Subject: Sample changer for our titrators

Hello,

We sell piston-burette titrators to wine, food and water laboratories. Their staff change beakers by hand all day. We need a bench-top sample changer with a probe arm that stands to the right of the titrator and works through a full rack unattended. We expect to sell 250 a year.

The rack holds 72 tall 50 ml beakers, 38 mm across and 70 mm high. It is filled elsewhere, carried by one person (10 kg at most with every beaker full) and must fit only one way round. One place must also take a rinse vessel, 40 mm across and 110 mm high, with an 8 mm drain hose.

The arm carries 0.5 kg at the probe head: a pH electrode and a rod stirrer, both with NS 14/23 joints and reaching 111 mm below them, and a 3 mm dosing tip with an M6 fitting. The electrode's 12 mm bulb must be covered by 20 ml of sample, and no probe may touch the glass. Moving between any two places, lifting and dipping included, may take 10 s.

Benches give us 650 mm of width, 750 mm of depth and 800 mm below the shelf. Two people lift the machine, so 30 kg with a loaded rack is the limit. Dilute acids and alkalis get spilt: 3 litres must stay off the bench, and whatever catches them must come out for washing.

People will reach in while it runs. It must meet IEC 61010-1, and a laboratory must be able to wire in its own stop contact. Power comes from our 24 V, 80 W desk supply, control from a PC over USB type B.

We aim to pay 2,800 euros each, without titrator, probes and glassware, and no more than 5,000 euros once for tooling.

Kind regards

**Design reasoning**

**Seventy-two beakers on a 750 mm bench**

The beaker's rim is 43 mm across, so I take a pitch of 50 mm. Nine columns by eight rows put the outermost centres 400 x 350 mm apart.

Something has to move. A rack that slides under a fixed bridge is at least 393 mm deep and travels 350 mm, so it sweeps 743 mm before there is any drive housing behind it. A turntable fits, but it swings open beakers about and still needs a radial and a vertical axis. So the beakers stand still. A housing on two legs behind the rack carries X, a cantilevered arm carries Y, and a column on the arm carries Z. The front stays free of drives, and the rack comes out under the arm.

The head hangs 70 mm to the right of the arm, so the rack sits 26 mm right of centre. X travels 436 mm and Y 360 mm. The tightest place still has 3 mm to its stop.

For 10 s between places I choose 200 mm/s in X and Y and 60 mm/s in Z. Lift, longest move and dip take 144/60 + 400/200 + 144/60 = 6.8 s, plus a few tenths for acceleration.

**Keeping the bulb off the glass**

At working depth the bulb is 5.7 mm above the beaker's floor and its top is at 17.7 mm. Twenty millilitres in a 35.4 mm bore stand 20.3 mm deep, so the bulb is covered. Everything that lets the arm droop eats into the 5.7 mm.

With the column fully forward, 2 kg hang 0.42 m in front of the X guides, and the arm's own 1.15 kg acts at 0.24 m: 8.2 + 2.7 = 11 N m. Two 20 mm hardened shafts, 160 mm apart, take it as 69 N each. At mid-span each bends 69 x 530³/(48 x 206,000 x 7,854) = 0.13 mm, which lowers the head 0.7 mm over the front row. With 12 mm shafts it would drop 5.6 mm and use up nearly the whole gap. Four ball bushes rated at 882 N run on the shafts.

The legs matter as much. M6 screws in 6.6 mm holes, 44 mm apart, would let the gantry pitch by nearly 7 mm at the front row. Each leg therefore sits on two 6 mm dowels at each joint, which hold it to about 0.4 mm; the screws only clamp.

The arm is one milled aluminium channel, 34 x 23.5 mm. Its walls are the rails, and a grey acetal slide runs on them. A profile rail would need a beam under it as well, and would put steel balls above the beakers. Two 7 x 30 mm side bars stiffen the channel, and the arm sags about 0.15 mm. In Z, where the guide is sheltered inside the column, I do use a 9 mm stainless rail.

**Thrust, and a finger in the slot**

X moves 4.9 kg. At 2 m/s² that takes 10 N, and I allow as much again for friction. A 12 mm screw of 20 mm lead turns 0.26 N m into 2π x 0.55 x 0.26/0.02 = 45 N at stall, with about 30 N left at speed. A toothed belt over the whole travel, on a 24-tooth pulley of 3 mm pitch, would need 0.52 N m for the same thrust. The motor sits beside the screw and drives it through a short 1:1 belt, which pulls 23 N.

The arm passes through a slot in the housing. Bellows would need room for their folds, and the arm stops 1 mm from the left end. I leave the slot open and limit the force in hardware: the driver's sense resistors cap the X motor at 0.96 A. At the left the slot ends in a soft pad 18 mm deep. 45 N on a finger 15 mm wide is 17 N/cm², against the 50 that IEC 61010-1 allows. At the right the arm stops 38 mm before the slot's end, and a steel guard hides the belt.

Y is driven directly by a 42 mm motor with a 10 x 20 mm screw. The head's offset loads the slide with about 55 N in all. Friction of 11 N (a coefficient of 0.2), 4 N from the column's lead (estimated) and 4 N for acceleration make 19 N of the 22 N available, which is a thin margin. Z lifts 8 N with 30 N in hand. Without current, 8 N on a 5 mm lead gives back at most 6.4 mN m, which the motor's detent should hold. The Z motor hangs beside the column and drives over the top by belt, because in line it would add its own height.

**Wet below, dry behind**

The base is a folded steel tray. On it lies a loose polypropylene pan with a basin of about 522 x 462 mm, usable to 16 mm: some 3.8 litres after its bosses. Four acetal locators screw on by hand through raised bosses, so there is no hole under the liquid, and the pan lifts out once they are off. Their cones catch a rack set down 6 mm off. They stand unevenly, so a rack turned round doesn't seat. Drain slots near the rack floor's front and right edges drop spills into the basin, because those edges lie over the pan's rim.

The rack is two 3 mm aluminium plates on ten posts. Full, it weighs 2.9 kg + 2.0 kg of glass + 3.6 kg of liquid = 8.5 kg. Steel plates would take it to about 14 kg.

**Leads that follow the arm**

The X carriage is fed by an energy chain on the housing's floor. A second one for the column would stand 71 mm high, and the slot is 28 mm. So one 9 mm lead arches from the column to the rear wall, clamped in a bell mouth at both ends, and carries the probe leads and hose in three printed clips. A coupling inside the motor cover lets it be changed without rewiring.

**Making and building it**

The tooling budget is 20 euros a machine over the first year, which rules out injection moulds. The pan is vacuum formed over one simple tool. Covers, chassis, rack and brackets are laser cut and, where needed, folded, so their bends are straight and open. Carriages, end plates, arm and column are milled; the arm's running faces, the X carriage's bush bores and each end plate's shaft seats are each cut in one set-up. Small blocks are milled from acetal, and the titration head is turned from polypropylene. Motors, screws, bearings, bushes, belts, sensors and connectors are bought.

The right end goes onto its bracket's dowels first, then the X screw with its belt, the shafts, the carriage with the arm, and the left end. The Z unit slides onto the arm from the front, the Y motor with its screw comes from behind, and the end block closes the arm. Chassis, covers and end caps follow. With the covers and the right end cap off, the motor can be slackened and the bearing flange unscrewed from outside, so the X belt can be changed.

**Against the brief**

- 72 places, one way round: met.
- Full rack: 8.5 kg, met.
- Rinse vessel: met. It stands in the left-hand place of the front row, which has a 10 mm hose slit, and the column's foot passes 27 mm above it. In any other row, with the probes down at the place in front of it, the head's holder and thumb screw would reach back over the vessel and up to 15 mm below its rim. At the places beside and behind it the lowered head keeps 50 - 20.5 - 20.5 = 9 mm away. Over the vessel itself the controller must stop the dip at 115 mm, 3 mm before the head would meet the rim.
- Head load of 0.5 kg: met by calculation in X and Z; Y's margin and Z's hold without current are to be tested.
- Probe joints: two NS 14/23 sockets and an M6 thread in the head, met.
- Bulb covered by 20 ml: met, 2.6 mm to spare.
- No probe touching glass: to be tested. The bulb has 2.3 mm to the wall, but the beaker's play in its 41 mm hole takes 1.5 and the rack's 0.2. I kept one hole size for all places, and the rinse vessel sets it. Of the 0.6 mm left, the slide's play can take 0.1 x 165/30 = 0.55 mm before anything bends, so before release the other 71 holes must be made smaller, and the rinse vessel's place needs a loose sleeve for when it holds a beaker.
- 10 s: about 7 s calculated, to be tested.
- Bench: about 570 mm wide over the moving arm, met without the hood. The machine with the leads behind it is about 670 mm deep, and with the arm fully forward the head's loose leads bow out in front. They are clipped to leave about 30 mm of slack at full dip. With 90 mm the bow would stand 30 mm further out and make the machine about 760 mm deep, 10 mm too much; as it is, the depth is 760 - 30 = 730 mm without the hood, but 20 mm to spare on an estimated bow doesn't yet show it met. The bow and the leads' reach over the corner places are to be tested. The arch should top out near 680 mm, to be tested.
- Mass: about 25 kg, or about 29 kg with every beaker full; met without the hood.
- Spill: the pan holds about 3.8 litres and comes out, both met; whether the slots catch a fast spill before the rack's edge is to be tested. Strong mineral acids would attack the acetal pieces; dilute ones can too, and alkalis attack the anodised arm. These pieces must be tried in the laboratories' reagents, and any that suffer need another material or a coating.
- IEC 61010-1: missed until a hood keeps hands out. Finger pressure at the slot's pad is met by calculation at stall; the blow of 4.9 kg at 200 mm/s comes on top and must be measured, and X slowed if it is too hard. Behind the slot's right end the carriage, with its nut collar, comes within about 8 mm of the belt guard, less than a finger needs. At its rear stop the column closes to 3 mm from the housing's front, and a hand under the descending probes is not guarded. All three risks must be assessed and tested. Before release a clear hood round rack and arm must be added to keep hands out, with a switch in series with the stop contact that cuts the drives unless it is shut. It has to lift off for carrying, as only 1 kg is left to the limit, and its size and price must be worked out: the bench leaves it 80 mm of width and about 20 mm of depth.
- Stop contact: met; a socket in the 24 V feed cuts every drive.
- Supply: the 3 A fuse allows 72 W of the 80 W; the draw with all axes moving isn't shown and must be measured. USB type B: met.
- Price and tooling: not costed, which must be done before release. Folded sheet, stock drives and the lack of moulds serve them.

The axes run without encoders, so a lost step shows only at the next homing, and nothing senses a missing rack. Both stay open: a rack switch must be added, and how often the axes home during a rack must be settled. The model doesn't yet have the hood.

design.py (build123d, millimetres) builds the pieces and their assembly, and ends with product, the parts list, where each made piece names the folder of its shop programs. Its other words: bodies: what moves as one, the first standing still; joins: how the copies of a body hold; joints: a tree, each at 0 in the pose drawn; stops: copies that meet at the end of a range; couples: gears, screws, belts and cables; cables: drawn only; order: each copy with the way it comes from, and how far; show: about six seconds of the product at work; beside: lies by the product; carries: the load of its use; yearly: how many are made in a year; spec: the ratings, loads, sizes and flows of such a product; drives: what moves each axis; tools: tool points with their payload; unit: two parts of one bought reducer or screw. Part 1 of 4:

FILE: design.py
"""Cartesian sample changer for titration, with its 72-place rack and the titrator that it serves."""

import math

from build123d import *


LEFT, RIGHT, FRONT, REAR, DOWN, UP = (-1, 0, 0), (1, 0, 0), (0, -1, 0), (0, 1, 0), (0, 0, -1), (0, 0, 1)
SIDES = (-1, 1)
PITCH = {3: 0.5, 4: 0.7, 5: 0.8, 6: 1}
CLEAR = {3: 3.4, 4: 4.5, 5: 5.5, 6: 6.6}
LEAD_IN, EASED = 0.4, 1

# Base, side brackets and legs
BASE_W, BASE_D, BASE_H, BASE_T, BASE_BEND = 550, 492, 54, 1.5, 2
BASE_Y, BASE_TOP = -219, 62
BASE_EAR = 22  # the front wall wraps round both corners
FOOT_H = 10
BRACKET_T, BRACKET_FRONT, BRACKET_REAR = 12, -445, 140
BRACKET_H, BRACKET_TAIL = BASE_TOP - BASE_T - FOOT_H, 44
BASE_STUD_Y, FOOT_Y = (-380, -200, -20), (-340, 122)
LEG_T, LEG_W, LEG_H, LEG_Y, LEG_Z = 12, 68, 203, 87, 12
LEG_STEP_Y, LEG_STEP_Z = -9, 138  # inside the housing the leg steps back from the energy chain
LEG_FOOT_HOLES = [(-22, 20), (22, 20)]
LEG_TOP_HOLES = [(1, 158), (23, 158), (12, 190)]
LEG_FOOT_PINS, LEG_TOP_PINS = [(-26, 33), (26, 9)], [(12, 147), (26, 194)]  # dowels set the gantry's pitch over the rack
LEG_PIN_D, LEG_PIN_L, LEG_PIN_PRESS, LEG_PIN_SLIP, LEG_SCREW_SINK = 6, 18, 5.98, 6.02, 4

# Pan and rack
PAN_W, PAN_D, PAN_H, PAN_T, PAN_R, PAN_RIM, PAN_DRAFT = 548, 488, 20, 2, 14, 12, 3
PAN_GAP, PAN_CORNER, PAN_RUN_OUT, PAN_BITE = 6, 23, 8, 4  # the skirt is cut back between its corners
RACK_X, RACK_Y, RACK_Z = 26, -230, 84
RACK_W, RACK_D, RACK_T, RACK_R = 482, 464, 3, 12
COLUMNS, ROWS, PLACE_PITCH, PLACE_D = 9, 8, 50, 41
PLACES = [((i - (COLUMNS - 1) / 2) * PLACE_PITCH, ((ROWS - 1) / 2 - j) * PLACE_PITCH) for j in range(ROWS) for i in range(COLUMNS)]
POST_D, POST_H, POST_X, POST_Y, POST_TAP = 8, 47, 233, 224, 8
POSTS = [(x, j * POST_Y) for x in (-POST_X, PLACE_PITCH / 2, POST_X) for j in SIDES] + [(i * x, 0) for x in (POST_X, 2.5 * PLACE_PITCH) for i in SIDES]  # the middle ones stand between two columns
HOSE_WAY, HOSE_WAY_R = 10, 3  # the front row's left-hand place is open to the left, for a rinse vessel's drain hose
LOCATORS = [(i * PLACE_PITCH, j * PLACE_PITCH) for i, j in ((-3.5, -3), (3.5, -3), (-2.5, 3), (3.5, 3))]  # uneven, so the rack seats one way only
DECK_HOLES = [(RACK_X + x, RACK_Y + y - BASE_Y) for x, y in LOCATORS]
BOSS_D, BOSS_H, BOSS_DRAFT, BOSS_HOLE = 30, 18, 15, 19  # the pan rises round each locator, above the 3.6 litres of a full rack
LOCATOR_D, LOCATOR_H, LOCATOR_TAP, LOCATOR_RELIEF, STUD_D, STUD_L = 16, RACK_Z - BASE_TOP, 15, 1, 5, 15
HAT_D, HAT_T, HAT_SKIRT, HAT_WALL = 38, 2.5, 2.5, 2  # the locator's hat roofs the boss's hole, and its skirt drips into the basin
GUTTER_W, GUTTER_L, GUTTER_ROWS, GUTTER_CORNER, GUTTER_CORNER_L = 5, 38, (21, 30), 16, 20  # drain slots, from the outermost places
LOCATOR_PIN, LOCATOR_LAND, LOCATOR_TIP, LOCATOR_PIN_H = 15, 2, 3, 12  # the cones catch a rack that is set down 6 off
DATUM_HOLE, DATUM_SLOT, FREE_HOLE = 15.4, 17.4, 16.6
HANDLE_D, HANDLE_X, HANDLE_SPAN, HANDLE_R, HANDLE_LEG, HANDLE_SLOPE, HANDLE_LEAN, HANDLE_TAP = 6, 235, 128, 9, 12, 10, 40, 7
HANDLE_FEET = [(i * HANDLE_X, j * HANDLE_SPAN / 2) for i in SIDES for j in SIDES]
BEAKER_D, BEAKER_H, BEAKER_T, BEAKER_RIM, SAMPLE_H = 38, 70, 1.3, 43, 18

# Housing: y from its front face, z from the arm's axis
ARM_X, ARM_Z = -241, 259
HOUSING_W, HOUSING_D, HOUSING_TOP, HOUSING_BOTTOM, TOP_R, BOTTOM_R = 552, 126, 131, -109, 22, 14
COVER_T, COVER_BEND, COVER_LIP, COVER_FLOOR, COVER_SEAM = 2, 2, 16, 52, 0.6
SLOT_RIGHT, SLOT_BOTTOM, SLOT_TOP = 244, -15, 13
PAD_D, PAD_R = 18, 5.5  # the slot ends on the left in a soft pad, let into the end plate
CAP_T, PLATE_T, CHASSIS_T, CHASSIS_BEND = 3, 8, 2, 2
COVER_X = HOUSING_W / 2 - CAP_T
PLATE_X = COVER_X - PLATE_T
EDGE_X = COVER_X - PLATE_T / 2
LEG_X = PLATE_X - LEG_T / 2
BRACKET_X = LEG_X - (LEG_T + BRACKET_T) / 2
CHASSIS_Y = HOUSING_D - COVER_T - CHASSIS_T
CHASSIS_TOP, CHASSIS_FLOOR, CHASSIS_FLOOR_X, CHASSIS_FLOOR_Y = 126.5, HOUSING_BOTTOM + COVER_T, PLATE_X - LEG_T - 1, 40
UPPER_SCREW_Z, LOWER_SCREW_Z, FLOOR_SCREW_Y, LIP_SCREW_Z, CHASSIS_SCREW_Z = 21, -24, 38, 120, (-75, -5, 65)
CAP_SCREWS = [(22, 109), (100, 116), (20, -95), (110, -29)]
LAMP_X, LAMP_Z, LAMP_D = 250, 65, 8
RINSE_X, RINSE_Z, RINSE_D = 206, -71, 6  # two holes for a rinse station, the right one plugged
MOTOR_WINDOW = (47, 100, -28, 35)  # the Y motor parks in the left end plate
SOCKETS = {"column": (-65, 41, 20), "stirrer": (-32, 41, 12), "pump": (-100, 41, 12), "supply": (190, -72, 12), "stop": (225, -72, 16), "usb": (135, -72, 20)}  # x, z, thread
SWITCH_X, SWITCH_Z, SWITCH_CUT = 215, 104, (19.2, 13)  # in the rear wall's top corner, where a hand reaches over the housing
ANCHOR_W, ANCHOR_D, ANCHOR_TOP, ANCHOR_SCREW_PITCH, ANCHOR_SCREW_DROP = 44, 24, 113, 30, 12  # clamps the arch upright over the column's plug
VENT_AT, VENT_L, VENT_W, VENT_PITCH, VENTS = [(210, 62), (70, -75)], 50, 3, 7, 7
BOARD_W, BOARD_H, BOARD_T, BOARD_X, BOARD_Z, BOARD_LIFT = 160, 90, 1.6, 70, 78, 6
BOARD_HOLES = [(i * 75, j * 40) for i in (-1, 0, 1) for j in SIDES]
BOARD_PLUGS = {"supply": (62, -37, 2), "usb": (42, -37, 5), "x motor": (52, 37, 4), "y motor": (18, -37, 4), "z motor": (-44, -37, 4), "x home": (-13, -37, 3),
               "y home": (-27, -37, 3), "z home": (-62, -37, 3), "stirrer": (-58, 37, 2), "pump": (-42, 37, 2), "lamp": (26, 37, 2)}  # x, y, poles; USB has a fifth for its shield, so it swaps with no motor lead
CHAIN_X, CHAIN_Y, CHAIN_SCREW_PITCH, CHAIN_FOOT, CHAIN_PIVOT = -23, 66, 11, 2.5, 14
CHAIN_W, CHAIN_H, CHAIN_INSIDE, CHAIN_R, CHAIN_L = 22, 15, 16, 28, 16 * 20  # energy chain 10 x 16, 16 links
CHAIN_EYE = CHAIN_H / 2
TIE_HOLE, TIE_LOOP, TIE_EYE, CHAIN_TIE, WIRE_CLIP_EYE = 4.8, 5.6, CHAIN_EYE, -15, 2.2  # a tie behind each end of the chain takes its pull
WALL_TIES = [*[(x, z, 90) for x in (-17, 160) for z in (-45, 0, 45)], (-40, 74, 0), (-17, 95, 90)]  # x, z, turn: the leads pass the Y motor flat on the rear wall
ARCH_TIES = {"electrode": (-122, 55, 3.4), "stirrer": (-30, 85, 3.4), "hose": (20, 10, 2.2)}  # x, z, loop: fixed points outside the rear wall

# X axis
X_LEAD = 20
SHAFT_D, SHAFT_Y, SHAFT_Z, SHAFT_SEAT, SHAFT_CHAMFER, SHAFT_TAP = 20, 32, (-76, 84), 4, 0.6, 14
SHAFT_L = 2 * (PLATE_X + SHAFT_SEAT)
BUSH_D, BUSH_L = 32, 42  # linear ball bush 20 x 32 x 42
X_SCREW_D, X_SCREW_Z, X_BEARING = 12, -33, (8, 19, 6)  # bearing 698
WAVE_T, PULLEY_SHIM, X_END_TAP, PENNY_T = 0.8, 4, 9, 1
FLANGE_D, FLANGE_T, FLANGE_W, FLANGE_L, FLANGE_SCREW = 30, 3, 34, 50, 19.5  # with the bearing flange out, the belt passes over the screw's end
FLANGE_NOSE, FIXED_SEAT = 5, -2  # the fixed bearing's inner face, from the right plate's
CIRCLIP_T, CIRCLIP_GROOVE, CIRCLIP_GROOVE_W = 1, 20, 1.1  # DIN 472 19 x 1
CIRCLIP_GROOVE_Z = FIXED_SEAT - (CIRCLIP_T + CIRCLIP_GROOVE_W) / 2
X_BELT_SPAN, X_BELT_ANGLE = 114, 60
X_MOTOR_Y, X_MOTOR_Z = SHAFT_Y + X_BELT_SPAN * math.cos(math.radians(X_BELT_ANGLE)), X_SCREW_Z + X_BELT_SPAN * math.sin(math.radians(X_BELT_ANGLE))
MOTOR_PLATE_T, STANDOFF_H, X_PLATE_W, X_PLATE_H = 4, 25, 62, 94
X_STANDOFFS = [(23, -37), (23, 37), (-23, 37)]
X_BELT_TAKE_UP = 4
GUARD_T, GUARD_LIFT, GUARD_HOLE, GUARD_SCREWS = 1, 20, 28, [(11, -47), (14, 36), (92, -20)]
GUARD_FRONT, GUARD_REAR = (3, 53, -54, 46), (106, -34, 90)  # y0, y1, z0, z1 between the carriage's lugs; y1, z0, z1 behind them
BUMPER_Z, BUMPER_H, BUMPER_SEAT, BUMPER_SINK = 57, 6, 2.2, 5
CARRIAGE_LEFT, CARRIAGE_WAIST, CARRIAGE_RIGHT, CARRIAGE_FRONT, CARRIAGE_REAR, CARRIAGE_TOP, LUG = -17, 40, 70, 13, 51, 110, 19
X_RANGE = (BUMPER_H - PLATE_X - ARM_X - CARRIAGE_LEFT - BUMPER_SINK, PLATE_X - BUMPER_H - ARM_X - CARRIAGE_RIGHT)
KEEPERS = [(SHAFT_Y + 13.5 * i, z - 13.5 * i) for z in SHAFT_Z for i in SIDES]
X_NUT_D, X_NUT_L, X_NUT_SQUARE, X_NUT_FLANGE = 20, 30, 24, 6
COLLAR_W, COLLAR_T, COLLAR_PITCH = 35, 4, 26
COLLAR_HOLES = [(i * COLLAR_PITCH / 2, j * COLLAR_PITCH / 2) for i in SIDES for j in SIDES]
SHELF_X, SHELF_Z, SHELF_T, SHELF_W, HANGER_X = 13, CHASSIS_FLOOR + CHASSIS_T + 2 * (CHAIN_EYE + CHAIN_R), 2, 30, 19  # the chain's moving end hangs under a shelf
SHELF_SCREWS, SHELF_SCREW_Z = [SHELF_X + i * 8 for i in SIDES], -54
SENSOR_T, SENSOR_EAR, SENSOR_BEAM = 6.4, 3.5, 13  # the beam lies 13 from the screw
SENSOR_PEGS, PEG_D, PEG_L, PEG_HOLE, PEG_HOLE_DEPTH = [(6.5, i * 4.75) for i in SIDES], 2.4, 2, 2.5, 3.5  # two pegs keep the fork square to its flag
WASHER_T = 0.8
FLAG_D, FLAG_PRESS = 3, 2.98
PIN_L, PIN_SLIP, PIN_PILOT = 10, 3.02, 2.8  # dowels of the flags' size locate guide and slide

# Y axis: x and z from the arm's axis
Y_LEAD, Y_SCREW_D, SMALL_BEARING = 20, 10, (5, 11, 5)  # bearing 685
GUIDE_W, GUIDE_TOP, GUIDE_BOTTOM, GUIDE_GAP, GUIDE_FLOOR = 34, 10, -13.5, 22, -10.5
GUIDE_ROOT, GUIDE_SLOT_END, GUIDE_FRONT, GUIDE_MOUTH = 17, -3, -423, 0.8
GROOVE_X, GROOVE_H, GROOVE_CUTTER, GROOVE_END = 13.5, 5, 16, -11.5  # a groove under each rail
ROOT_Z = -1.5
ROOT_PINS = [(i * 11.5, ROOT_Z) for i in SIDES]
ROOT_SCREWS = [(x, z + j * 7) for x, z in ROOT_PINS for j in SIDES]
ROOT_SINK = 15
BAR_T, BAR_H, BAR_REAR = 7, 30, -2
BAR_X = GUIDE_W / 2
BAR_SCREWS = [(y, z) for y in (-40, -200, -360) for z in (-6, 6)]
END_LIP, END_TENON, END_PLAY = 3, 14, 0.05
END_SCREW_Y = GUIDE_FRONT + 5
END_SEAT_Y = GUIDE_FRONT + END_TENON
Y_PLATE_SCREWS = [(27, -12), (27, 12), (-10, 27)]
Y_CARRIAGE_LEFT, Y_CARRIAGE_BOTTOM, Y_CARRIAGE_TOP, WINDOW_X, WINDOW_Z = -38, -27, 23, 25, 17
SLIDE_X, SLIDE_BODY, SLIDE_FRONT, SLIDE_NOSE, NOSE_X, NOSE_TOP = 16.5, 10.5, -19, 8, 11.5, 14.5
SLIDE_PLAY, SLIDE_SIDE_PLAY, SLIDE_GAP, TONGUE_REAR = 0.05, 0.08, 0.5, 15  # each side, before the guide is anodised; the gap is where nothing runs
Y_NUT_D, Y_NUT_L, Y_NUT_SQUARE, Y_NUT_FLANGE, Y_NUT_FLOAT = 14, 18, 16, 4, 0.2  # the nut floats to its screw
Y_COLLAR_T, Y_NUT_SCREWS = 2, [(i * 4.5, 13.3) for i in SIDES]
CARRIAGE_SCREWS, SLIDE_PINS = [(i * 7, y) for i in SIDES for y in (-7, 17)], [(0, -13), (0, 20)]
CARRIAGE_SINK, SLIDE_PIN_SEAT = 2, 5.5
FOOT_PIN_Y, FOOT_PIN_Z, PIN_SCREW_Z = -19.5, 17.2, 20

# Z axis: x and z from the arm's axis, y from the column's middle
COLUMN_Y, COLUMN_D = -81, 50
Y_RANGE = (COLUMN_Y + COLUMN_D / 2 - GUIDE_SLOT_END, COLUMN_Y + SLIDE_FRONT - Y_COLLAR_T - END_SEAT_Y)
COLUMN_FLOOR, COLUMN_RIGHT, COLUMN_BOTTOM, COLUMN_TOP = 30, 46, -35, 198
CHANNEL_Y, CHANNEL_Z = (-21, 19), (-27, 186)
COLUMN_SCREWS = [(y, z) for y in (-14.5, 14.5) for z in (-22, 20)]
SLOT_COVER_T, Z_SLOT_W = 2.5, 10
SLOT_COVER_SCREWS = [(y, z) for y in (-20, 20) for z in (-31, 192)]
Y_FLAG_X, Y_FLAG_Y, Y_FLAG_L = 38, 22, 24
RAIL_Y, RAIL_Z, RAIL_L, RAIL_PITCH, RAIL_H, RAIL_SEAT = 7, 87.5, 195, 20, 10, 3  # miniature rail 9
RAIL_SCREW_Z = [RAIL_Z + k * RAIL_PITCH for k in (-4.5, -2.5, -0.5, 1.5, 4.5)]
RAIL_BLOCK_HOLES = [(RAIL_Y + i * 7.5, j * 8) for i in SIDES for j in SIDES]
Z_LEAD, Z_SCREW_D, Z_SCREW_X, Z_SCREW_Y, PLAIN_BUSH_D, PLAIN_BUSH_LIP = 5, 6, 38, -12, 7, 1
Z_BELT_SPAN, Z_BELT_ANGLE, Z_SHIM = 39, 162, 2
Z_MOTOR_X, Z_MOTOR_Y = Z_SCREW_X + Z_BELT_SPAN * math.cos(math.radians(Z_BELT_ANGLE)), Z_SCREW_Y + Z_BELT_SPAN * math.sin(math.radians(Z_BELT_ANGLE))
Z_PLATE_T, Z_PLATE_SCREWS, Z_WIRE = 6, [(29.5, -19), (29.5, 19)], (21.5, 8)
Z_RIB_X, Z_RIB_W, Z_RIB_H = (-11, 22), 4.6, 4  # two ribs under the plate hold the top of the motor cover
Z_CAP_H, Z_CAP_T, Z_CAP_ROOF, Z_CAP_SCREW_X = 26, 2, 2.5, (1, 21)
Z_COVER_LEFT, Z_COVER_T = -19, 1
FOOT_BLOCK_H, FOOT_SPIGOT, FOOT_FLOOR, FOOT_SCREW_X, Z_COVER_SCREW_X = 35, 10, 5, (-4, 15), (-8, 15)
Z_COVER_H = COLUMN_TOP - Y_CARRIAGE_TOP - FOOT_BLOCK_H - 0.3
LEAD_D, LEAD_X, LEAD_Y, LEAD_GRIP, LEAD_SLOT_H, BELL_R, BELL_H = 9, -30, 12, 8.4, 16, 12, 7
SADDLE_FRONT, SADDLE_Z, SADDLE_SCREWS = -1, 12, [(LEAD_Y + i * 8, 22) for i in SIDES]  # a saddle in the block's left side grips the lead
COUPLING_AT, COUPLING_L = (8, 10, 62), 20
SLIDER_Z, SLIDER_BOTTOM, SLIDER_TOP, SLIDER_T, SLIDER_BOSS = 160, -40, 21, 5.5, 14
Z_RANGE = (SLIDER_Z + SLIDER_TOP - CHANNEL_Z[1], SLIDER_Z + SLIDER_BOTTOM - CHANNEL_Z[0] - PLAIN_BUSH_LIP)
FIN_X, FIN_W, FIN_SCREW_Z = COLUMN_RIGHT + SLOT_COVER_T + 1, 8, (-34, 17)
Z_FLAG_X, Z_FLAG_Y, Z_FLAG_SEAT, Z_FLAG_WAY = COLUMN_FLOOR + RAIL_H + SLIDER_T / 2, 9, 6, 7
SLIDER_PLATE_T, SLIDER_PLATE_W, SLIDER_PLATE_TOP = 5, 18, 23

# Head: from the slider; sockets are NS 14/23 ground-joint tapers, 14.5 at the mouth, 1:10
HEAD_X, HEAD_Y, HEAD_Z = 70, -24, -73
HOLDER_D, HOLDER_H, HOLDER_TANG, HOLDER_SCREW_Y, HOLDER_SCREW_Z = 41, 20, 6, 2, (-5, -15)
HEAD_D, HEAD_L, HEAD_FLANGE_D, HEAD_FLANGE_T, HEAD_PLAY, HEAD_CHAMFER = 36, 31, 40, 3, 0.1, 0.8
SOCKET_D, SOCKET_L, SOCKET_TAPER = 14.5, 23, 0.1
ELECTRODE_AT, STIRRER_AT, TIP_AT, SPRAY_AT = (-8, -5), (8, 5), (-6, 10), (6, -10)
PROBE_L, FITTING_L = 111, 12
CLIP_W, CLIP_T, CLIP_PITCH, CLIP_WALL, CLIP_SLIT, CLIP_SLIT_ANGLE = 15, 8, 14, 1.8, 0.6, 120
CLIP_MOUTH = 7.8  # the jaw springs over the grey lead

# Titrator: from the middle of its lower front edge
TITRATOR_X, TITRATOR_Y, TITRATOR_TURN = -437, -132, 8
CONSOLE_W, CASE_W, CASE_D, PLINTH_H, CASE_H, DECK_H = 166, 150, 262, 32, 128, 162
PANEL_Y, PANEL_Z, PANEL_L, PANEL_SLOPE = -35, 57, 124, 57
TOWER_Y, TOWER_TOP, CYLINDER_D, CYLINDER_Z, BOTTLE_Y, BOTTLE_Z, VALVE_X, VALVE_Z = 100, 308, 47, 222, 194, 146, -62, 188
VALVE_TOP, WELL_D, WELL_MOUTH, SLEEVE_FOOT, SLEEVE_TIP = 202, 124, 104, (-14, 11, 231), (-9, 17, 262)

# Bought drive parts: side, length, hole pitch, pilot, shaft, shaft length
NEMA23, NEMA17, NEMA14 = (56.4, 41, 47.14, 38.1, 8, 21), (42.3, 40, 31, 22, 5, 2), (35, 34, 26, 22, 5, 22)
# teeth, over the teeth, groove depth and width, face, flange and its thickness, hub and its length, bore, set screw
HTD_PULLEY, GT2_PULLEY = (24, 22.16, 1.28, 2, 10.3, 26, 1.2, 16, 7.5, 8, 4), (16, 9.68, 0.75, 1.3, 7, 13, 1, 13, 6, 5, 3)
X_PULLEY_X = PLATE_X + FIXED_SEAT - PULLEY_SHIM - HTD_PULLEY[8] - HTD_PULLEY[4] - 2 * HTD_PULLEY[6]
X_SCREW_END = 2 * PLATE_X + FIXED_SEAT + X_BEARING[2] - 0.3
Z_PULLEY_Z = COLUMN_TOP + SMALL_BEARING[2] + Z_SHIM
FLAT = 0.5
ELBOW_Z, ELBOW_L = CHASSIS_T + ANCHOR_D, 30  # the outlet of the angled plug lies in line with the anchor


def facing(point, way):
    """A place at the point whose z looks along way."""
    return Location(Plane(point, x_dir=(0, 1, 0) if way[0] else (1, 0, 0), z_dir=way))


def block(x0, x1, y0, y1, z0, z1, mode=Mode.ADD):
    with Locations(((x0 + x1) / 2, (y0 + y1) / 2, (z0 + z1) / 2)):
        Box(abs(x1 - x0), abs(y1 - y0), abs(z1 - z0), mode=mode)


def panel(u0, u1, v0, v1, r=0, mode=Mode.ADD):
    with Locations(((u0 + u1) / 2, (v0 + v1) / 2)):
        RectangleRounded(u1 - u0, v1 - v0, r, mode=mode) if r else Rectangle(u1 - u0, v1 - v0, mode=mode)


def rod(d, z0, z1, mode=Mode.ADD):
    with Locations((0, 0, (z0 + z1) / 2)):
        Cylinder(d / 2, abs(z1 - z0), mode=mode)


def holes(points, way, d, depth, lead=0):
    """Holes into the face that looks along way, with a 90 degree lead-in or countersink."""
    with Locations(*[facing(p, way) for p in points]):
        rod(d, -depth, 0, Mode.SUBTRACT)
        if lead:
            Cone(d / 2, d / 2 + lead, lead, align=(Align.CENTER, Align.CENTER, Align.MAX), mode=Mode.SUBTRACT)


def tapped(points, way, size, depth):
    """Blind threads, drilled three pitches deeper."""
    holes(points, way, size, depth)
    holes(points, way, size - PITCH[size], depth + 3 * PITCH[size])


def countersunk(points, way, size, depth):
    holes(points, way, CLEAR[size], depth, lead=(2.24 * size - CLEAR[size]) / 2)


def reamed(points, way, d, thickness):
    """Dowel holes right through, with a lead-in at both ends."""
    holes(points, way, d, thickness, LEAD_IN)
    holes([Vector(p) - Vector(way) * thickness for p in points], tuple(-v for v in way), d, thickness, LEAD_IN)


def pin_holes(points, way, d, depth):
    """Blind dowel holes, drilled deeper than they are reamed."""
    holes(points, way, d, depth, LEAD_IN)
    holes(points, way, PIN_PILOT, depth + 1)


def turned(outline):
    """The solid that (radius, z) points sweep about z."""
    with BuildPart() as solid:
        with BuildSketch(Plane.XZ):
            Polygon(*outline, align=None)
        revolve(axis=Axis.Z)
    return solid.part


def folded(path, radii, t, plane):
    """The section of a bent sheet: path is its outer face, run anticlockwise, with an outer radius at each corner."""
    corners = [Vector(p) for p in path]
    ways = [(b - a).normalized() for a, b in zip(corners, corners[1:])]
    inward = [Vector(-w.Y, w.X) * t for w in ways]
    inner = [corners[0] + inward[0], *(c + a + b for c, a, b in zip(corners[1:], inward, inward[1:])), corners[-1] + inward[-1]]
    with BuildSketch(plane) as section:
        Polygon(*corners, *inner[::-1], align=None)
        for outside, inside, r in zip(corners[1:], inner[1:], radii):
            fillet(section.vertices().sort_by_distance(inside)[0], r - t)
            fillet(section.vertices().sort_by_distance(outside)[0], r)
    return section.sketch


def square(pitch):
    return [(i * pitch / 2, j * pitch / 2) for i in SIDES for j in SIDES]


# ---- Base, pan and rack

def make_base():
    x, y, r = BASE_W / 2, BASE_D / 2, BASE_BEND + BASE_T
    with BuildPart() as base:
        extrude(folded([(y, -BASE_H), (y, 0), (-y, 0), (-y, -BASE_H)], (r, r), BASE_T, Plane.YZ), x - r - 1, both=True)
        extrude(folded([(x, -BASE_H), (x, 0), (-x, 0), (-x, -BASE_H)], (r, r), BASE_T, Plane.XZ), y - r - 1, both=True)
        for side in SIDES:
            block(side * (x - r), side * x, -y, BASE_EAR + 0.5 - y, -BASE_H, -r - 2, Mode.SUBTRACT)
            block(side * BRACKET_X - BRACKET_T / 2 - 0.5, side * BRACKET_X + BRACKET_T / 2 + 0.5, y - r, y, -BASE_H, FOOT_H + BRACKET_TAIL + 0.5 - BASE_TOP, Mode.SUBTRACT)
        extrude(folded([(-x, BASE_EAR - y), (-x, -y), (x, -y), (x, BASE_EAR - y)], (r, r), BASE_T, Plane.XY.offset(-BASE_H)), BASE_H - r - 2.5)
        holes([(i * BRACKET_X, v - BASE_Y, 0) for i in SIDES for v in BASE_STUD_Y], UP, 7.1, BASE_T)  # self-clinching standoffs M4
        holes([(u, v, 0) for u, v in DECK_HOLES], UP, STUD_D, BASE_T)  # self-clinching studs M5
    return base.part


def make_side_bracket():
    step = BASE_Y + BASE_D / 2 - 12
    with BuildPart() as bracket:
        with BuildSketch(Plane.YZ) as outline:
            Polygon((BRACKET_FRONT, 0), (BRACKET_REAR, 0), (BRACKET_REAR, BRACKET_TAIL), (step, BRACKET_TAIL), (step - 10, BRACKET_H), (BRACKET_FRONT, BRACKET_H), align=None)
            fillet(outline.vertices().group_by(Axis.X)[-1], 8)
        extrude(amount=BRACKET_T / 2, both=True)
        holes([(0, y, BRACKET_H) for y in BASE_STUD_Y], UP, 7.4, 8)  # room for the standoffs, left with the drill's point
        with Locations(*[(0, y, BRACKET_H - 8) for y in BASE_STUD_Y]):
            Cone(0, 3.7, 2.2, align=(Align.CENTER, Align.CENTER, Align.MAX), mode=Mode.SUBTRACT)
        holes([(0, y, BRACKET_H) for y in BASE_STUD_Y], UP, CLEAR[4], BRACKET_H)
        tapped([(0, y, 0) for y in FOOT_Y], DOWN, 4, 9)
        holes([(BRACKET_T / 2, LEG_Y + y, LEG_Z + z - FOOT_H) for y, z in LEG_FOOT_HOLES], RIGHT, 6, BRACKET_T)
        reamed([(BRACKET_T / 2, LEG_Y + y, LEG_Z + z - FOOT_H) for y, z in LEG_FOOT_PINS], RIGHT, LEG_PIN_PRESS, BRACKET_T)
    return bracket.part


def make_leg():
    with BuildPart() as leg:
        with BuildSketch(Plane.YZ):
            panel(-LEG_W / 2, LEG_W / 2, 0, LEG_H, 8)
            panel(-LEG_W, LEG_STEP_Y, LEG_STEP_Z, 2 * LEG_H, 4, Mode.SUBTRACT)
        extrude(amount=LEG_T / 2, both=True)
        holes([(LEG_T / 2, y, z) for y, z in LEG_FOOT_HOLES], RIGHT, CLEAR[6], LEG_T)
        holes([(LEG_T / 2, y, z) for y, z in LEG_TOP_HOLES], RIGHT, 6, LEG_T)
        reamed([(LEG_T / 2, y, z) for y, z in LEG_FOOT_PINS], RIGHT, LEG_PIN_SLIP, LEG_T)
        reamed([(LEG_T / 2, y, z) for y, z in LEG_TOP_PINS], RIGHT, LEG_PIN_PRESS, LEG_T)
    return leg.part


def pan_boss(inset):
    top, floor = BOSS_H - inset, PAN_T - inset
    crown = BOSS_D / 2 - inset * math.tan(math.radians(45 - BOSS_DRAFT / 2))
    foot = crown + (top - floor) * math.tan(math.radians(BOSS_DRAFT))
    with BuildPart() as boss:
        with BuildSketch(Plane.XZ) as section:
            Polygon((0, floor - 0.5), (foot + 6, floor - 0.5), (foot + 6, floor), (foot, floor), (crown, top), (0, top), align=None)
            fillet(section.vertices().sort_by_distance((crown, top, 0))[0], 4.2 - inset)
            fillet(section.vertices().sort_by_distance((foot, floor, 0))[0], 3 + inset)
        revolve(axis=Axis.Z)
    return boss.part


def pan_form(inset, depth=0):
    """What lies under the pan's top face (inset 0) or under its underside (inset PAN_T), down to depth below the base."""
    lean = math.tan(math.radians(PAN_DRAFT))
    top, floor, out, rim = PAN_H - inset, PAN_T - inset, inset - depth * lean, PAN_RIM - inset + PAN_H * lean
    with BuildPart() as form:
        with BuildSketch(Plane.XY.offset(-depth)):
            RectangleRounded(PAN_W - 2 * out, PAN_D - 2 * out, PAN_R - out)
        extrude(amount=top + depth, taper=PAN_DRAFT)
        with BuildSketch(Plane.XY.offset(floor)):
            RectangleRounded(PAN_W - 2 * rim + 2 * floor * lean, PAN_D - 2 * rim + 2 * floor * lean, 8 + inset + floor * lean)
        extrude(amount=PAN_H, taper=-PAN_DRAFT, mode=Mode.SUBTRACT)
        fillet(form.edges().filter_by_position(Axis.Z, top - 0.01, top + 0.01).filter_by(lambda e: e.bounding_box().size.Z < 0.01), 4.2 - inset)
        fillet(form.edges().filter_by_position(Axis.Z, floor - 0.01, floor + 0.01).filter_by(lambda e: abs(e.center().X) < PAN_W / 2 - 8 and abs(e.center().Y) < PAN_D / 2 - 8), 3 + inset)
        boss = pan_boss(inset)
        with Locations(*DECK_HOLES):
            add(boss)
    return form.part


def make_pan():
    with BuildPart() as pan:
        add(pan_form(0))
        add(pan_form(PAN_T, 1), mode=Mode.SUBTRACT)
        with BuildSketch():
            with GridLocations(1, PAN_D + 2 * (PAN_RUN_OUT - PAN_BITE), 1, 2):
                SlotOverall(PAN_W - 2 * PAN_CORNER, 2 * PAN_RUN_OUT)
            with GridLocations(PAN_W + 2 * (PAN_RUN_OUT - PAN_BITE), 1, 2, 1):
                SlotOverall(PAN_D - 2 * PAN_CORNER, 2 * PAN_RUN_OUT, rotation=90)
        extrude(amount=PAN_GAP, mode=Mode.SUBTRACT)
        holes([(u, v, BOSS_H) for u, v in DECK_HOLES], UP, BOSS_HOLE, PAN_T)  # the pan lifts out once the locators are unscrewed
    return pan.part


def make_locator():
    """Screwed onto its stud by hand, through the pan; the rack lies on its hat."""
    land, roof = LOCATOR_H + LOCATOR_LAND, LOCATOR_H - HAT_T
    with BuildPart() as locator:
        rod(HAT_D, roof - HAT_SKIRT, LOCATOR_H)
        rod(HAT_D - 2 * HAT_WALL, roof - HAT_SKIRT, roof, Mode.SUBTRACT)
        rod(LOCATOR_D, 0, roof)
        chamfer(locator.edges().group_by(Axis.Z)[0], LEAD_IN)
        rod(LOCATOR_PIN, LOCATOR_H, land)
        with Locations((0, 0, land)):
            Cone(LOCATOR_PIN / 2, LOCATOR_TIP / 2, LOCATOR_PIN_H - LOCATOR_LAND, align=(Align.CENTER, Align.CENTER, Align.MIN))
        tapped([(0, 0, 0)], DOWN, STUD_D, LOCATOR_TAP)
        holes([(0, 0, 0)], DOWN, CLEAR[STUD_D], LOCATOR_RELIEF)
    return locator.part


def make_rack_floor():
    datum, clocking, *free = LOCATORS
    right, front = PLACES[-1]
    with BuildPart() as floor:
        with BuildSketch():
            RectangleRounded(RACK_W, RACK_D, RACK_R)
            with Locations(datum):  # a hole and a slot locate the rack; the rear cones only guide it
                Circle(DATUM_HOLE / 2, mode=Mode.SUBTRACT)
            with Locations(clocking):
                SlotOverall(DATUM_SLOT, DATUM_HOLE, mode=Mode.SUBTRACT)
            with Locations(*free):
                Circle(FREE_HOLE / 2, mode=Mode.SUBTRACT)
            # The front and right edges lie over the pan's rim: two staggered rows of slots drop a spill into the basin before it gets there
            for out, fewer in zip(GUTTER_ROWS, (1, 0)):
                with Locations((0, front - out)):
                    with GridLocations(PLACE_PITCH, 1, COLUMNS - fewer, 1):
                        SlotOverall(GUTTER_L, GUTTER_W, mode=Mode.SUBTRACT)
                with Locations((right + out, 0)):
                    with GridLocations(1, PLACE_PITCH, 1, ROWS - fewer):
                        SlotOverall(GUTTER_L, GUTTER_W, rotation=90, mode=Mode.SUBTRACT)
            with Locations((right + GUTTER_CORNER, front - GUTTER_CORNER)):
                SlotOverall(GUTTER_CORNER_L, GUTTER_W, rotation=45, mode=Mode.SUBTRACT)
        extrude(amount=RACK_T)
        countersunk([(x, y, 0) for x, y in POSTS], DOWN, 3, RACK_T)
    return floor.part


def make_rack_top():
    first_x, first_y = PLACES[-COLUMNS]  # in the front row, so the lowered head never reaches back over the rinse vessel
    with BuildPart() as top:
        with BuildSketch() as outline:
            RectangleRounded(RACK_W, RACK_D, RACK_R)
            with Locations(*PLACES):
                Circle(PLACE_D / 2, mode=Mode.SUBTRACT)
            with Locations((first_x, first_y)):
                Rectangle(PLACE_PITCH, HOSE_WAY, align=(Align.MAX, Align.CENTER), mode=Mode.SUBTRACT)
            fillet([v for v in outline.vertices() if v.X < first_x and math.isclose(abs(v.Y - first_y), HOSE_WAY / 2)], HOSE_WAY_R)
        extrude(amount=RACK_T)
        countersunk([(x, y, RACK_T) for x, y in POSTS], UP, 3, RACK_T)
        holes([(x, y, RACK_T) for x, y in HANDLE_FEET], UP, CLEAR[3], RACK_T)
    return top.part


def make_rack_post():
    with BuildPart() as post:
        rod(POST_D, 0, POST_H)
        chamfer(post.edges().filter_by(GeomType.CIRCLE), LEAD_IN)
        tapped([(0, 0, 0)], DOWN, 3, POST_TAP)
        tapped([(0, 0, POST_H)], UP, 3, POST_TAP)
    return post.part


def make_rack_handle():
    lean = math.radians(HANDLE_LEAN)
    knee, slope = HANDLE_LEG + HANDLE_R * math.tan(lean / 2), HANDLE_R * math.tan(lean / 2) + HANDLE_SLOPE + HANDLE_R
    side = [(0, 0), (0, knee), (slope * math.sin(lean), knee + slope * math.cos(lean))]
    with BuildPart() as handle:
        with BuildLine():
            FilletPolyline(*[(x, -HANDLE_SPAN / 2, z) for x, z in side], *[(x, HANDLE_SPAN / 2, z) for x, z in side[::-1]], radius=HANDLE_R)
        with BuildSketch():
            with Locations((0, -HANDLE_SPAN / 2)):
                Circle(HANDLE_D / 2)
        sweep()
        tapped([(0, j * HANDLE_SPAN / 2, 0) for j in SIDES], DOWN, 3, HANDLE_TAP)
    return handle.part


# ---- Housing

def housing_end(inset, rear):
    with BuildSketch(Plane.YZ) as end:
        panel(inset, rear, HOUSING_BOTTOM + inset, HOUSING_TOP - inset)
        front, back = end.vertices().group_by(Axis.X)
        fillet(front.sort_by(Axis.Y)[0], BOTTOM_R - inset)
        fillet(end.vertices().group_by(Axis.X)[0].sort_by(Axis.Y)[-1], TOP_R - inset)
        fillet(end.vertices().group_by(Axis.X)[-1], 3)
    return end.sketch


def end_plate(side):
    """The plate on that side, with its inner face on x = 0."""
    out, inward, outward = side * PLATE_T, (-side, 0, 0), (side, 0, 0)
    middle, leg_screws = out / 2, [(out, LEG_Y + y, LEG_Z + z - ARM_Z) for y, z in LEG_TOP_HOLES]
    with BuildPart() as plate:
        extrude(housing_end(COVER_T, CHASSIS_Y), PLATE_T, dir=outward)
        holes([(0, SHAFT_Y, z) for z in SHAFT_Z], inward, SHAFT_D, SHAFT_SEAT, LEAD_IN)
        countersunk([(out, SHAFT_Y, z) for z in SHAFT_Z], outward, 6, PLATE_T)
        holes(leg_screws, outward, 11.5, LEG_SCREW_SINK)
        holes(leg_screws, outward, CLEAR[6], PLATE_T)
        holes([(0, LEG_Y + y, LEG_Z + z - ARM_Z) for y, z in LEG_TOP_PINS], inward, LEG_PIN_SLIP, PLATE_T, LEAD_IN)
        holes([(0, SHAFT_Y, BUMPER_Z)], inward, 3, PLATE_T)
        holes([(0, y, z) for y, z in CAP_SCREWS], inward, 4, PLATE_T)
        tapped([(middle, COVER_T, z) for z in (UPPER_SCREW_Z, LOWER_SCREW_Z)], FRONT, 3, 8)
        tapped([(middle, FLOOR_SCREW_Y, CHASSIS_FLOOR)], DOWN, 3, 8)
        tapped([(middle, CHASSIS_Y, z) for z in (*CHASSIS_SCREW_Z, LIP_SCREW_Z)], REAR, 3, 8)
    return plate.part


def make_left_end_plate():
    with BuildPart() as plate:
        add(end_plate(-1))
        with BuildSketch(Plane.YZ):
            panel(*MOTOR_WINDOW, 6)
            panel(-PAD_D, PAD_D, SLOT_BOTTOM, SLOT_TOP, PAD_R)
        extrude(amount=-PLATE_T, mode=Mode.SUBTRACT)
        holes([(0, SHAFT_Y, X_SCREW_Z)], RIGHT, X_BEARING[1], X_BEARING[2] + WAVE_T, LEAD_IN)
        holes([(0, SHAFT_Y, X_SCREW_Z)], RIGHT, X_BEARING[1] - 3, PLATE_T)
        holes([(0, SHAFT_Y, CARRIAGE_TOP + SENSOR_T / 2)], RIGHT, FLAG_PRESS, PLATE_T)
    return plate.part


def make_slot_pad():
    """What the arm meets a finger against: a soft face in place of the cover's edge."""
    with BuildPart() as pad:
        with BuildSketch(Plane.YZ) as outline:
            panel(0, PAD_D, SLOT_BOTTOM, SLOT_TOP)
            fillet(outline.vertices().group_by(Axis.X)[-1], PAD_R)
        extrude(amount=PLATE_T)
    return pad.part


def make_right_end_plate():
    with BuildPart() as plate:
        add(end_plate(1))
        holes([(0, y, z) for y, z in GUARD_SCREWS], LEFT, 4, PLATE_T)
        holes([(0, X_MOTOR_Y + y, X_MOTOR_Z + z) for y, z in X_STANDOFFS], LEFT, 4, PLATE_T)
        with BuildSketch(Plane.YZ.offset(PLATE_T)):
            with Locations((SHAFT_Y, X_SCREW_Z)):
                SlotOverall(FLANGE_L + 0.4, FLANGE_W + 0.4, rotation=90)
        extrude(amount=-FLANGE_T, mode=Mode.SUBTRACT)
        holes([(0, SHAFT_Y, X_SCREW_Z)], LEFT, FLANGE_D, PLATE_T, LEAD_IN)
        holes([(0, SHAFT_Y, X_SCREW_Z + i * FLANGE_SCREW) for i in SIDES], LEFT, 3, PLATE_T)
    return plate.part


def make_bearing_flange():
    with BuildPart() as flange:
        rod(FLANGE_D - 0.04, -FLANGE_NOSE, PLATE_T - FLANGE_T)
        chamfer(flange.edges().group_by(Axis.Z)[0], LEAD_IN)
        with BuildSketch(Plane.XY.offset(PLATE_T - FLANGE_T)):
            SlotOverall(FLANGE_L, FLANGE_W, rotation=90)
        extrude(amount=FLANGE_T)
        holes([(0, 0, -FLANGE_NOSE)], DOWN, X_BEARING[1], FLANGE_NOSE + FIXED_SEAT + X_BEARING[2], LEAD_IN)
        holes([(0, 0, 0)], DOWN, X_BEARING[1] - 3, PLATE_T)
        rod(CIRCLIP_GROOVE, CIRCLIP_GROOVE_Z, CIRCLIP_GROOVE_Z + CIRCLIP_GROOVE_W, Mode.SUBTRACT)
        countersunk([(0, i * FLANGE_SCREW, PLATE_T) for i in SIDES], UP, 3, FLANGE_T)
    return flange.part


def end_cap(side):
    with BuildPart() as cap:
        extrude(housing_end(0, HOUSING_D), CAP_T, dir=(side, 0, 0))
        countersunk([(side * CAP_T, y, z) for y, z in CAP_SCREWS], (side, 0, 0), 4, CAP_T)
    return cap.part


def make_right_end_cap():
    return end_cap(1)


def make_left_end_cap():
    return end_cap(-1)


def make_upper_cover():
    path = [(HOUSING_D, HOUSING_TOP - COVER_LIP), (HOUSING_D, HOUSING_TOP), (0, HOUSING_TOP), (0, SLOT_TOP + COVER_SEAM / 2)]
    with BuildPart() as cover:
        extrude(folded(path, (COVER_BEND + COVER_T, TOP_R), COVER_T, Plane.YZ), COVER_X - 0.2, both=True)
        holes([(i * EDGE_X, 0, UPPER_SCREW_Z) for i in SIDES], FRONT, CLEAR[3], COVER_T)
        holes([(i * EDGE_X, HOUSING_D, LIP_SCREW_Z) for i in SIDES], REAR, CLEAR[3], COVER_T)
        holes([(LAMP_X, 0, LAMP_Z)], FRONT, LAMP_D + 0.2, COVER_T)
    return cover.part


def make_lower_cover():
    path = [(0, SLOT_TOP - COVER_SEAM / 2), (0, HOUSING_BOTTOM), (COVER_FLOOR, HOUSING_BOTTOM)]
    with BuildPart() as cover:
        extrude(folded(path, (BOTTOM_R,), COVER_T, Plane.YZ), COVER_X - 0.2, both=True)
        with BuildSketch(Plane.XZ):
            panel(-HOUSING_W / 2, SLOT_RIGHT, SLOT_BOTTOM, SLOT_TOP + 2, 1)
        extrude(amount=-COVER_T, mode=Mode.SUBTRACT)
        holes([(i * EDGE_X, 0, LOWER_SCREW_Z) for i in SIDES], FRONT, CLEAR[3], COVER_T)
        holes([(i * EDGE_X, FLOOR_SCREW_Y, HOUSING_BOTTOM) for i in SIDES], DOWN, CLEAR[3], COVER_T)
        holes([(i * RINSE_X, 0, RINSE_Z) for i in SIDES], FRONT, RINSE_D, COVER_T)
    return cover.part


def make_chassis():
    back, r = CHASSIS_Y + CHASSIS_T, CHASSIS_BEND + CHASSIS_T
    with BuildPart() as chassis:
        extrude(folded([(CHASSIS_FLOOR_Y, CHASSIS_FLOOR), (back, CHASSIS_FLOOR), (back, CHASSIS_TOP)], (r,), CHASSIS_T, Plane.YZ), CHASSIS_FLOOR_X, both=True)
        block(0.2 - COVER_X, COVER_X - 0.2, CHASSIS_Y, back, CHASSIS_FLOOR + r + 2, CHASSIS_TOP)
        with BuildSketch(Plane.XZ.offset(-back)):
            with Locations(*VENT_AT):
                with GridLocations(1, VENT_PITCH, 1, VENTS):
                    SlotOverall(VENT_L, VENT_W)
            with Locations((SWITCH_X, SWITCH_Z)):
                Rectangle(*SWITCH_CUT)
            for x, z, d in SOCKETS.values():
                with Locations((x, z)):
                    Circle(d / 2 + 0.1)
        extrude(amount=CHASSIS_T, mode=Mode.SUBTRACT)
        holes([(i * EDGE_X, back, z) for i in SIDES for z in (*CHASSIS_SCREW_Z, LIP_SCREW_Z)], REAR, CLEAR[3], CHASSIS_T)
        holes([(BOARD_X + x, back, BOARD_Z + z) for x, z in BOARD_HOLES], REAR, 4.2, CHASSIS_T)  # self-clinching standoffs M3
        holes([(CHAIN_X, CHAIN_Y + i * CHAIN_SCREW_PITCH / 2, CHASSIS_FLOOR) for i in SIDES], DOWN, CLEAR[3], CHASSIS_T)
        holes([(CHAIN_X + CHAIN_TIE, CHAIN_Y, CHASSIS_FLOOR)], DOWN, TIE_HOLE, CHASSIS_T)
        holes([(x, back, z) for x, z, _ in (*WALL_TIES, *ARCH_TIES.values())], REAR, TIE_HOLE, CHASSIS_T)
        holes([(SOCKETS["column"][0] + i * ANCHOR_SCREW_PITCH / 2, back, ANCHOR_TOP - ANCHOR_SCREW_DROP) for i in SIDES], REAR, CLEAR[4], CHASSIS_T)
    return chassis.part


def make_main_board():
    with BuildPart() as board:
        with BuildSketch():
            Rectangle(BOARD_W, BOARD_H)
            with Locations(*BOARD_HOLES):
                Circle(1.6, mode=Mode.SUBTRACT)
        extrude(amount=BOARD_T)
    return board.part


# ---- X axis

def make_guide_shaft():
    with BuildPart() as shaft:
        rod(SHAFT_D - 0.01, 0, SHAFT_L)
        chamfer(shaft.edges().filter_by(GeomType.CIRCLE), SHAFT_CHAMFER)
        tapped([(0, 0, 0)], DOWN, 6, SHAFT_TAP)
        tapped([(0, 0, SHAFT_L)], UP, 6, SHAFT_TAP)
    return shaft.part


def make_x_motor_plate():
    with BuildPart() as plate:
        with BuildSketch():
            RectangleRounded(X_PLATE_W, X_PLATE_H, 4)
            Circle(NEMA23[3] / 2 + 0.15, mode=Mode.SUBTRACT)
            with Locations(*X_STANDOFFS):  # slots for tightening the belt
                SlotCenterToCenter(X_BELT_TAKE_UP, CLEAR[4], rotation=90, mode=Mode.SUBTRACT)
        extrude(amount=MOTOR_PLATE_T)
        holes([(x, y, 0) for x, y in square(NEMA23[2])], DOWN, 4, MOTOR_PLATE_T)
    return plate.part

def make_belt_guard():
    """A wall between the slot and the X belt. The pulleys pass through it, and their flanges shut its holes."""
    with BuildPart() as guard:
        with BuildSketch(Plane.YZ) as outline:
            panel(*GUARD_FRONT)
            panel(GUARD_FRONT[1], *GUARD_REAR)
            fillet(outline.vertices(), 2)
            with Locations((SHAFT_Y, X_SCREW_Z)):
                Circle(GUARD_HOLE / 2, mode=Mode.SUBTRACT)
            with Locations((X_MOTOR_Y, X_MOTOR_Z)):
                SlotCenterToCenter(X_BELT_TAKE_UP, GUARD_HOLE, rotation=90, mode=Mode.SUBTRACT)
        extrude(amount=-GUARD_T)
        holes([(0, y, z) for y, z in GUARD_SCREWS], RIGHT, CLEAR[4], GUARD_T)
    return guard.part


def make_x_carriage():
    low = SHAFT_Z[0]
    nut = (CARRIAGE_WAIST, SHAFT_Y, X_SCREW_Z)
    with BuildPart() as carriage:
        with BuildSketch(Plane.XZ.offset(-CARRIAGE_REAR)):
            panel(CARRIAGE_LEFT, CARRIAGE_RIGHT, low - LUG, CARRIAGE_TOP)
            panel(CARRIAGE_WAIST, CARRIAGE_RIGHT + 10, low + LUG, BUMPER_Z - 8, 6.5, Mode.SUBTRACT)
        extrude(amount=CARRIAGE_REAR - CARRIAGE_FRONT)
        block(CARRIAGE_LEFT, CARRIAGE_WAIST, CARRIAGE_FRONT, GUIDE_ROOT, GUIDE_BOTTOM - 0.5, GUIDE_TOP + 0.5, Mode.SUBTRACT)
        pin_holes([(x, GUIDE_ROOT, z) for x, z in ROOT_PINS], FRONT, FLAG_PRESS, PIN_L / 2)
        holes([(CARRIAGE_RIGHT, SHAFT_Y, z) for z in SHAFT_Z], RIGHT, BUSH_D, 2 * BUSH_L, 0.6)
        holes([(CARRIAGE_LEFT, SHAFT_Y, z) for z in SHAFT_Z], LEFT, SHAFT_D + 4, 10)
        tapped([(CARRIAGE_RIGHT, y, z) for y, z in KEEPERS], RIGHT, 3, 8)
        holes([(CARRIAGE_LEFT, SHAFT_Y, BUMPER_Z)], LEFT, 13, BUMPER_SINK)
        with BuildSketch(Plane(facing(nut, RIGHT))):
            RectangleRounded(X_NUT_SQUARE, X_NUT_SQUARE, 5.5)
        extrude(amount=-X_NUT_FLANGE, mode=Mode.SUBTRACT)
        holes([nut], RIGHT, X_NUT_D + 0.2, X_NUT_L + 1)
        holes([nut], RIGHT, X_SCREW_D + 2, CARRIAGE_WAIST - CARRIAGE_LEFT)
        tapped([(CARRIAGE_WAIST, SHAFT_Y + y, X_SCREW_Z + z) for y, z in COLLAR_HOLES], RIGHT, 3, 7)
        holes([(0, CARRIAGE_REAR, 0)], REAR, Y_SCREW_D + 2, CARRIAGE_REAR - GUIDE_ROOT, LEAD_IN)
        holes([(x, CARRIAGE_REAR, z) for x, z in ROOT_SCREWS], REAR, 7.6, ROOT_SINK)
        holes([(x, CARRIAGE_REAR, z) for x, z in ROOT_SCREWS], REAR, CLEAR[4], CARRIAGE_REAR - GUIDE_ROOT)
        tapped([(x, CARRIAGE_REAR, z) for x, z in Y_PLATE_SCREWS], REAR, 4, 10)
        tapped([(x, CARRIAGE_REAR, SHELF_SCREW_Z) for x in SHELF_SCREWS], REAR, 3, 7.5)
        tapped([(Y_FLAG_X - SENSOR_BEAM, GUIDE_ROOT, 0)], FRONT, 3, 7)
        holes([(Y_FLAG_X - SENSOR_BEAM + u, GUIDE_ROOT, v) for u, v in SENSOR_PEGS], FRONT, PEG_HOLE, PEG_HOLE_DEPTH)
        tapped([(0, SHAFT_Y, CARRIAGE_TOP)], UP, 3, 7)
        holes([(-u, SHAFT_Y + v, CARRIAGE_TOP) for u, v in SENSOR_PEGS], UP, PEG_HOLE, PEG_HOLE_DEPTH)
    return carriage.part


def make_nut_collar():
    with BuildPart() as collar:
        with BuildSketch():
            RectangleRounded(COLLAR_W, COLLAR_W, 3)
            Circle(X_SCREW_D / 2 + 1, mode=Mode.SUBTRACT)
        extrude(amount=COLLAR_T)
        holes([(x, y, 0) for x, y in COLLAR_HOLES], DOWN, CLEAR[3], COLLAR_T)
    return collar.part


def make_chain_shelf():
    top = SHELF_Z + SHELF_T
    with BuildPart() as shelf:
        path = [(CHAIN_Y + CHAIN_W / 2, top), (CARRIAGE_REAR, top), (CARRIAGE_REAR, SHELF_SCREW_Z - 6)]
        extrude(folded(path, (2 * SHELF_T,), SHELF_T, Plane.YZ.offset(SHELF_X)), SHELF_W / 2, both=True)
        holes([(HANGER_X, CHAIN_Y + i * CHAIN_SCREW_PITCH / 2, top) for i in SIDES], UP, CLEAR[3], SHELF_T)
        holes([(HANGER_X + CHAIN_TIE, CHAIN_Y, top)], UP, TIE_HOLE, SHELF_T)
        holes([(x, CARRIAGE_REAR, SHELF_SCREW_Z) for x in SHELF_SCREWS], FRONT, CLEAR[3], SHELF_T)
    return shelf.part


# ---- Y axis

def make_y_motor_plate():
    with BuildPart() as plate:
        with BuildSketch(Plane.XZ):
            panel(-21, 33, -21, 33, 3)
            Circle(NEMA17[3] / 2 + 0.15, mode=Mode.SUBTRACT)
        extrude(amount=-MOTOR_PLATE_T)
        countersunk([(x, 0, z) for x, z in square(NEMA17[2])], FRONT, 3, MOTOR_PLATE_T)
        countersunk([(x, MOTOR_PLATE_T, z) for x, z in Y_PLATE_SCREWS], REAR, 4, MOTOR_PLATE_T)
    return plate.part


def make_y_guide():
    """A channel whose walls are the two rails; its floor holds their gauge."""
    x, y, under = GUIDE_W / 2, GUIDE_FRONT, GROOVE_H / 2
    with BuildPart() as guide:
        block(-x, x, y, GUIDE_ROOT, GUIDE_BOTTOM, GUIDE_TOP)
        with BuildSketch(Plane.XY.offset(GUIDE_FLOOR)):
            panel(-GUIDE_GAP / 2, GUIDE_GAP / 2, y - 10, GUIDE_SLOT_END, 3.2)
        extrude(amount=GUIDE_TOP - GUIDE_FLOOR, mode=Mode.SUBTRACT)
        with BuildSketch():
            panel(-GROOVE_X, GROOVE_X, y - GROOVE_CUTTER, GROOVE_END + GROOVE_CUTTER / 2, GROOVE_CUTTER / 2)
        extrude(amount=under, both=True, mode=Mode.SUBTRACT)
        with BuildSketch(Plane.YZ):  # lead-ins over and under the rails' ends
            Polygon((y, GUIDE_TOP - GUIDE_MOUTH), (y + GUIDE_MOUTH, GUIDE_TOP), (y, GUIDE_TOP), align=None)
            Polygon((y, under), (y + GUIDE_MOUTH, under), (y, under + GUIDE_MOUTH), align=None)
        extrude(amount=x, both=True, mode=Mode.SUBTRACT)
        holes([(0, GUIDE_ROOT, 0)], REAR, Y_SCREW_D + 1, GUIDE_ROOT - GUIDE_SLOT_END, LEAD_IN)
        holes([(u, GUIDE_ROOT, z) for u, z in ROOT_PINS], REAR, PIN_SLIP, PIN_L / 2 + 2, LEAD_IN)
        tapped([(u, GUIDE_ROOT, z) for u, z in ROOT_SCREWS], REAR, 4, 13.5)
        holes([(x, v, z) for v, z in BAR_SCREWS], RIGHT, 3, GUIDE_W)
        holes([(x, END_SCREW_Y, 0)], RIGHT, CLEAR[3], GUIDE_W)
    return guide.part


def make_side_bar():
    with BuildPart() as bar:
        block(0, BAR_T, GUIDE_FRONT, BAR_REAR, -BAR_H / 2, BAR_H / 2)
        countersunk([(BAR_T, y, z) for y, z in [*BAR_SCREWS, (END_SCREW_Y, 0)]], RIGHT, 3, BAR_T)
    return bar.part


def make_end_block():
    x, tenon = BAR_X + BAR_T, GUIDE_GAP / 2 - END_PLAY
    with BuildPart() as end:
        block(-x, x, -END_LIP, 0, -BAR_H / 2, BAR_H / 2)
        block(-tenon, tenon, 0, END_TENON, GUIDE_FLOOR + END_PLAY, GUIDE_TOP)
        chamfer(end.edges().group_by(Axis.Y)[0] + end.edges().group_by(Axis.Y)[-1], EASED)
        holes([(0, END_TENON, 0)], REAR, SMALL_BEARING[1], SMALL_BEARING[2] + WAVE_T, LEAD_IN)
        holes([(tenon, END_SCREW_Y - GUIDE_FRONT, 0)], RIGHT, 3, 2 * tenon)
    return end.part


def make_y_carriage():
    y = COLUMN_D / 2
    with BuildPart() as carriage:
        block(Y_CARRIAGE_LEFT, WINDOW_X, -y, y, Y_CARRIAGE_BOTTOM, Y_CARRIAGE_TOP)
        block(-WINDOW_X, WINDOW_X, -y, y, -WINDOW_Z, WINDOW_Z, Mode.SUBTRACT)
        holes([(u, v, Y_CARRIAGE_TOP) for u, v in CARRIAGE_SCREWS], UP, 6.6, CARRIAGE_SINK)
        holes([(u, v, Y_CARRIAGE_TOP) for u, v in CARRIAGE_SCREWS], UP, CLEAR[3], Y_CARRIAGE_TOP - WINDOW_Z)
        holes([(u, v, Y_CARRIAGE_TOP) for u, v in SLIDE_PINS], UP, PIN_SLIP, Y_CARRIAGE_TOP - WINDOW_Z)
        holes([(0, FOOT_PIN_Y, Y_CARRIAGE_TOP)], UP, FLAG_D + 0.1, Y_CARRIAGE_TOP - WINDOW_Z)  # for the pin that locates the foot block
        holes([(0, -y, PIN_SCREW_Z)], FRONT, 3, y + FOOT_PIN_Y)
        holes([(x, 0, Y_CARRIAGE_TOP) for x in FOOT_SCREW_X], UP, 3, Y_CARRIAGE_TOP - WINDOW_Z)
        tapped([(WINDOW_X, v, z) for v, z in COLUMN_SCREWS], RIGHT, 3, 7)
    return carriage.part


def make_y_slide():
    """Its shoulders lie on the rails, and its tongues run in the grooves under them."""
    rear, rail, tip, bottom = COLUMN_D / 2, GUIDE_TOP + SLIDE_PLAY, GROOVE_X - SLIDE_SIDE_PLAY, GUIDE_FLOOR + SLIDE_GAP
    nose, mouth = -rear - SLIDE_NOSE, (0, SLIDE_FRONT, 0)
    with BuildPart() as slide:
        with BuildSketch(Plane.XY.offset(rail)):
            panel(-SLIDE_X, SLIDE_X, nose, rear)
            panel(-NOSE_X, NOSE_X, nose - 10, SLIDE_FRONT, 3.2, Mode.SUBTRACT)  # the noses wipe the rails
        extrude(amount=WINDOW_Z - rail)
        block(-SLIDE_X, SLIDE_X, nose, -rear, NOSE_TOP, WINDOW_Z, Mode.SUBTRACT)
        with BuildSketch(Plane.XY.offset(bottom)) as body:
            panel(-SLIDE_BODY, SLIDE_BODY, SLIDE_FRONT, rear)
            chamfer(body.vertices().group_by(Axis.Y)[-1], 3)
        extrude(amount=rail - bottom)
        with BuildSketch(Plane.XY.offset(SLIDE_GAP - GROOVE_H / 2)) as tongues:  # their sloped ends lead them in
            half = [(tip, SLIDE_FRONT), (tip, TONGUE_REAR), (SLIDE_BODY, TONGUE_REAR + tip - SLIDE_BODY), (SLIDE_BODY, TONGUE_REAR + 6)]
            Polygon(*half, *[(-x, y) for x, y in half[::-1]], align=None)
            fillet(tongues.vertices().group_by(Axis.Y)[-2], 3.2)
        extrude(amount=GROOVE_H - SLIDE_GAP - SLIDE_PLAY)
        with BuildSketch(Plane(facing(mouth, FRONT))):
            RectangleRounded(Y_NUT_SQUARE + 2 * Y_NUT_FLOAT, Y_NUT_SQUARE + 2 * Y_NUT_FLOAT, 3.2)
        extrude(amount=-Y_NUT_FLANGE - SLIDE_PLAY, mode=Mode.SUBTRACT)
        holes([mouth], FRONT, Y_NUT_D + 2 * Y_NUT_FLOAT, Y_NUT_L + 1)
        holes([mouth], FRONT, Y_SCREW_D + 1, rear - SLIDE_FRONT)
        holes([(0, rear, 0)], REAR, Y_SCREW_D + 1, 1, LEAD_IN)
        tapped([(x, SLIDE_FRONT, z) for x, z in Y_NUT_SCREWS], FRONT, 3, 7)
        tapped([(x, y, WINDOW_Z) for x, y in CARRIAGE_SCREWS], UP, 3, 7.5)
        pin_holes([(x, y, WINDOW_Z) for x, y in SLIDE_PINS], UP, FLAG_PRESS, SLIDE_PIN_SEAT)
    return slide.part
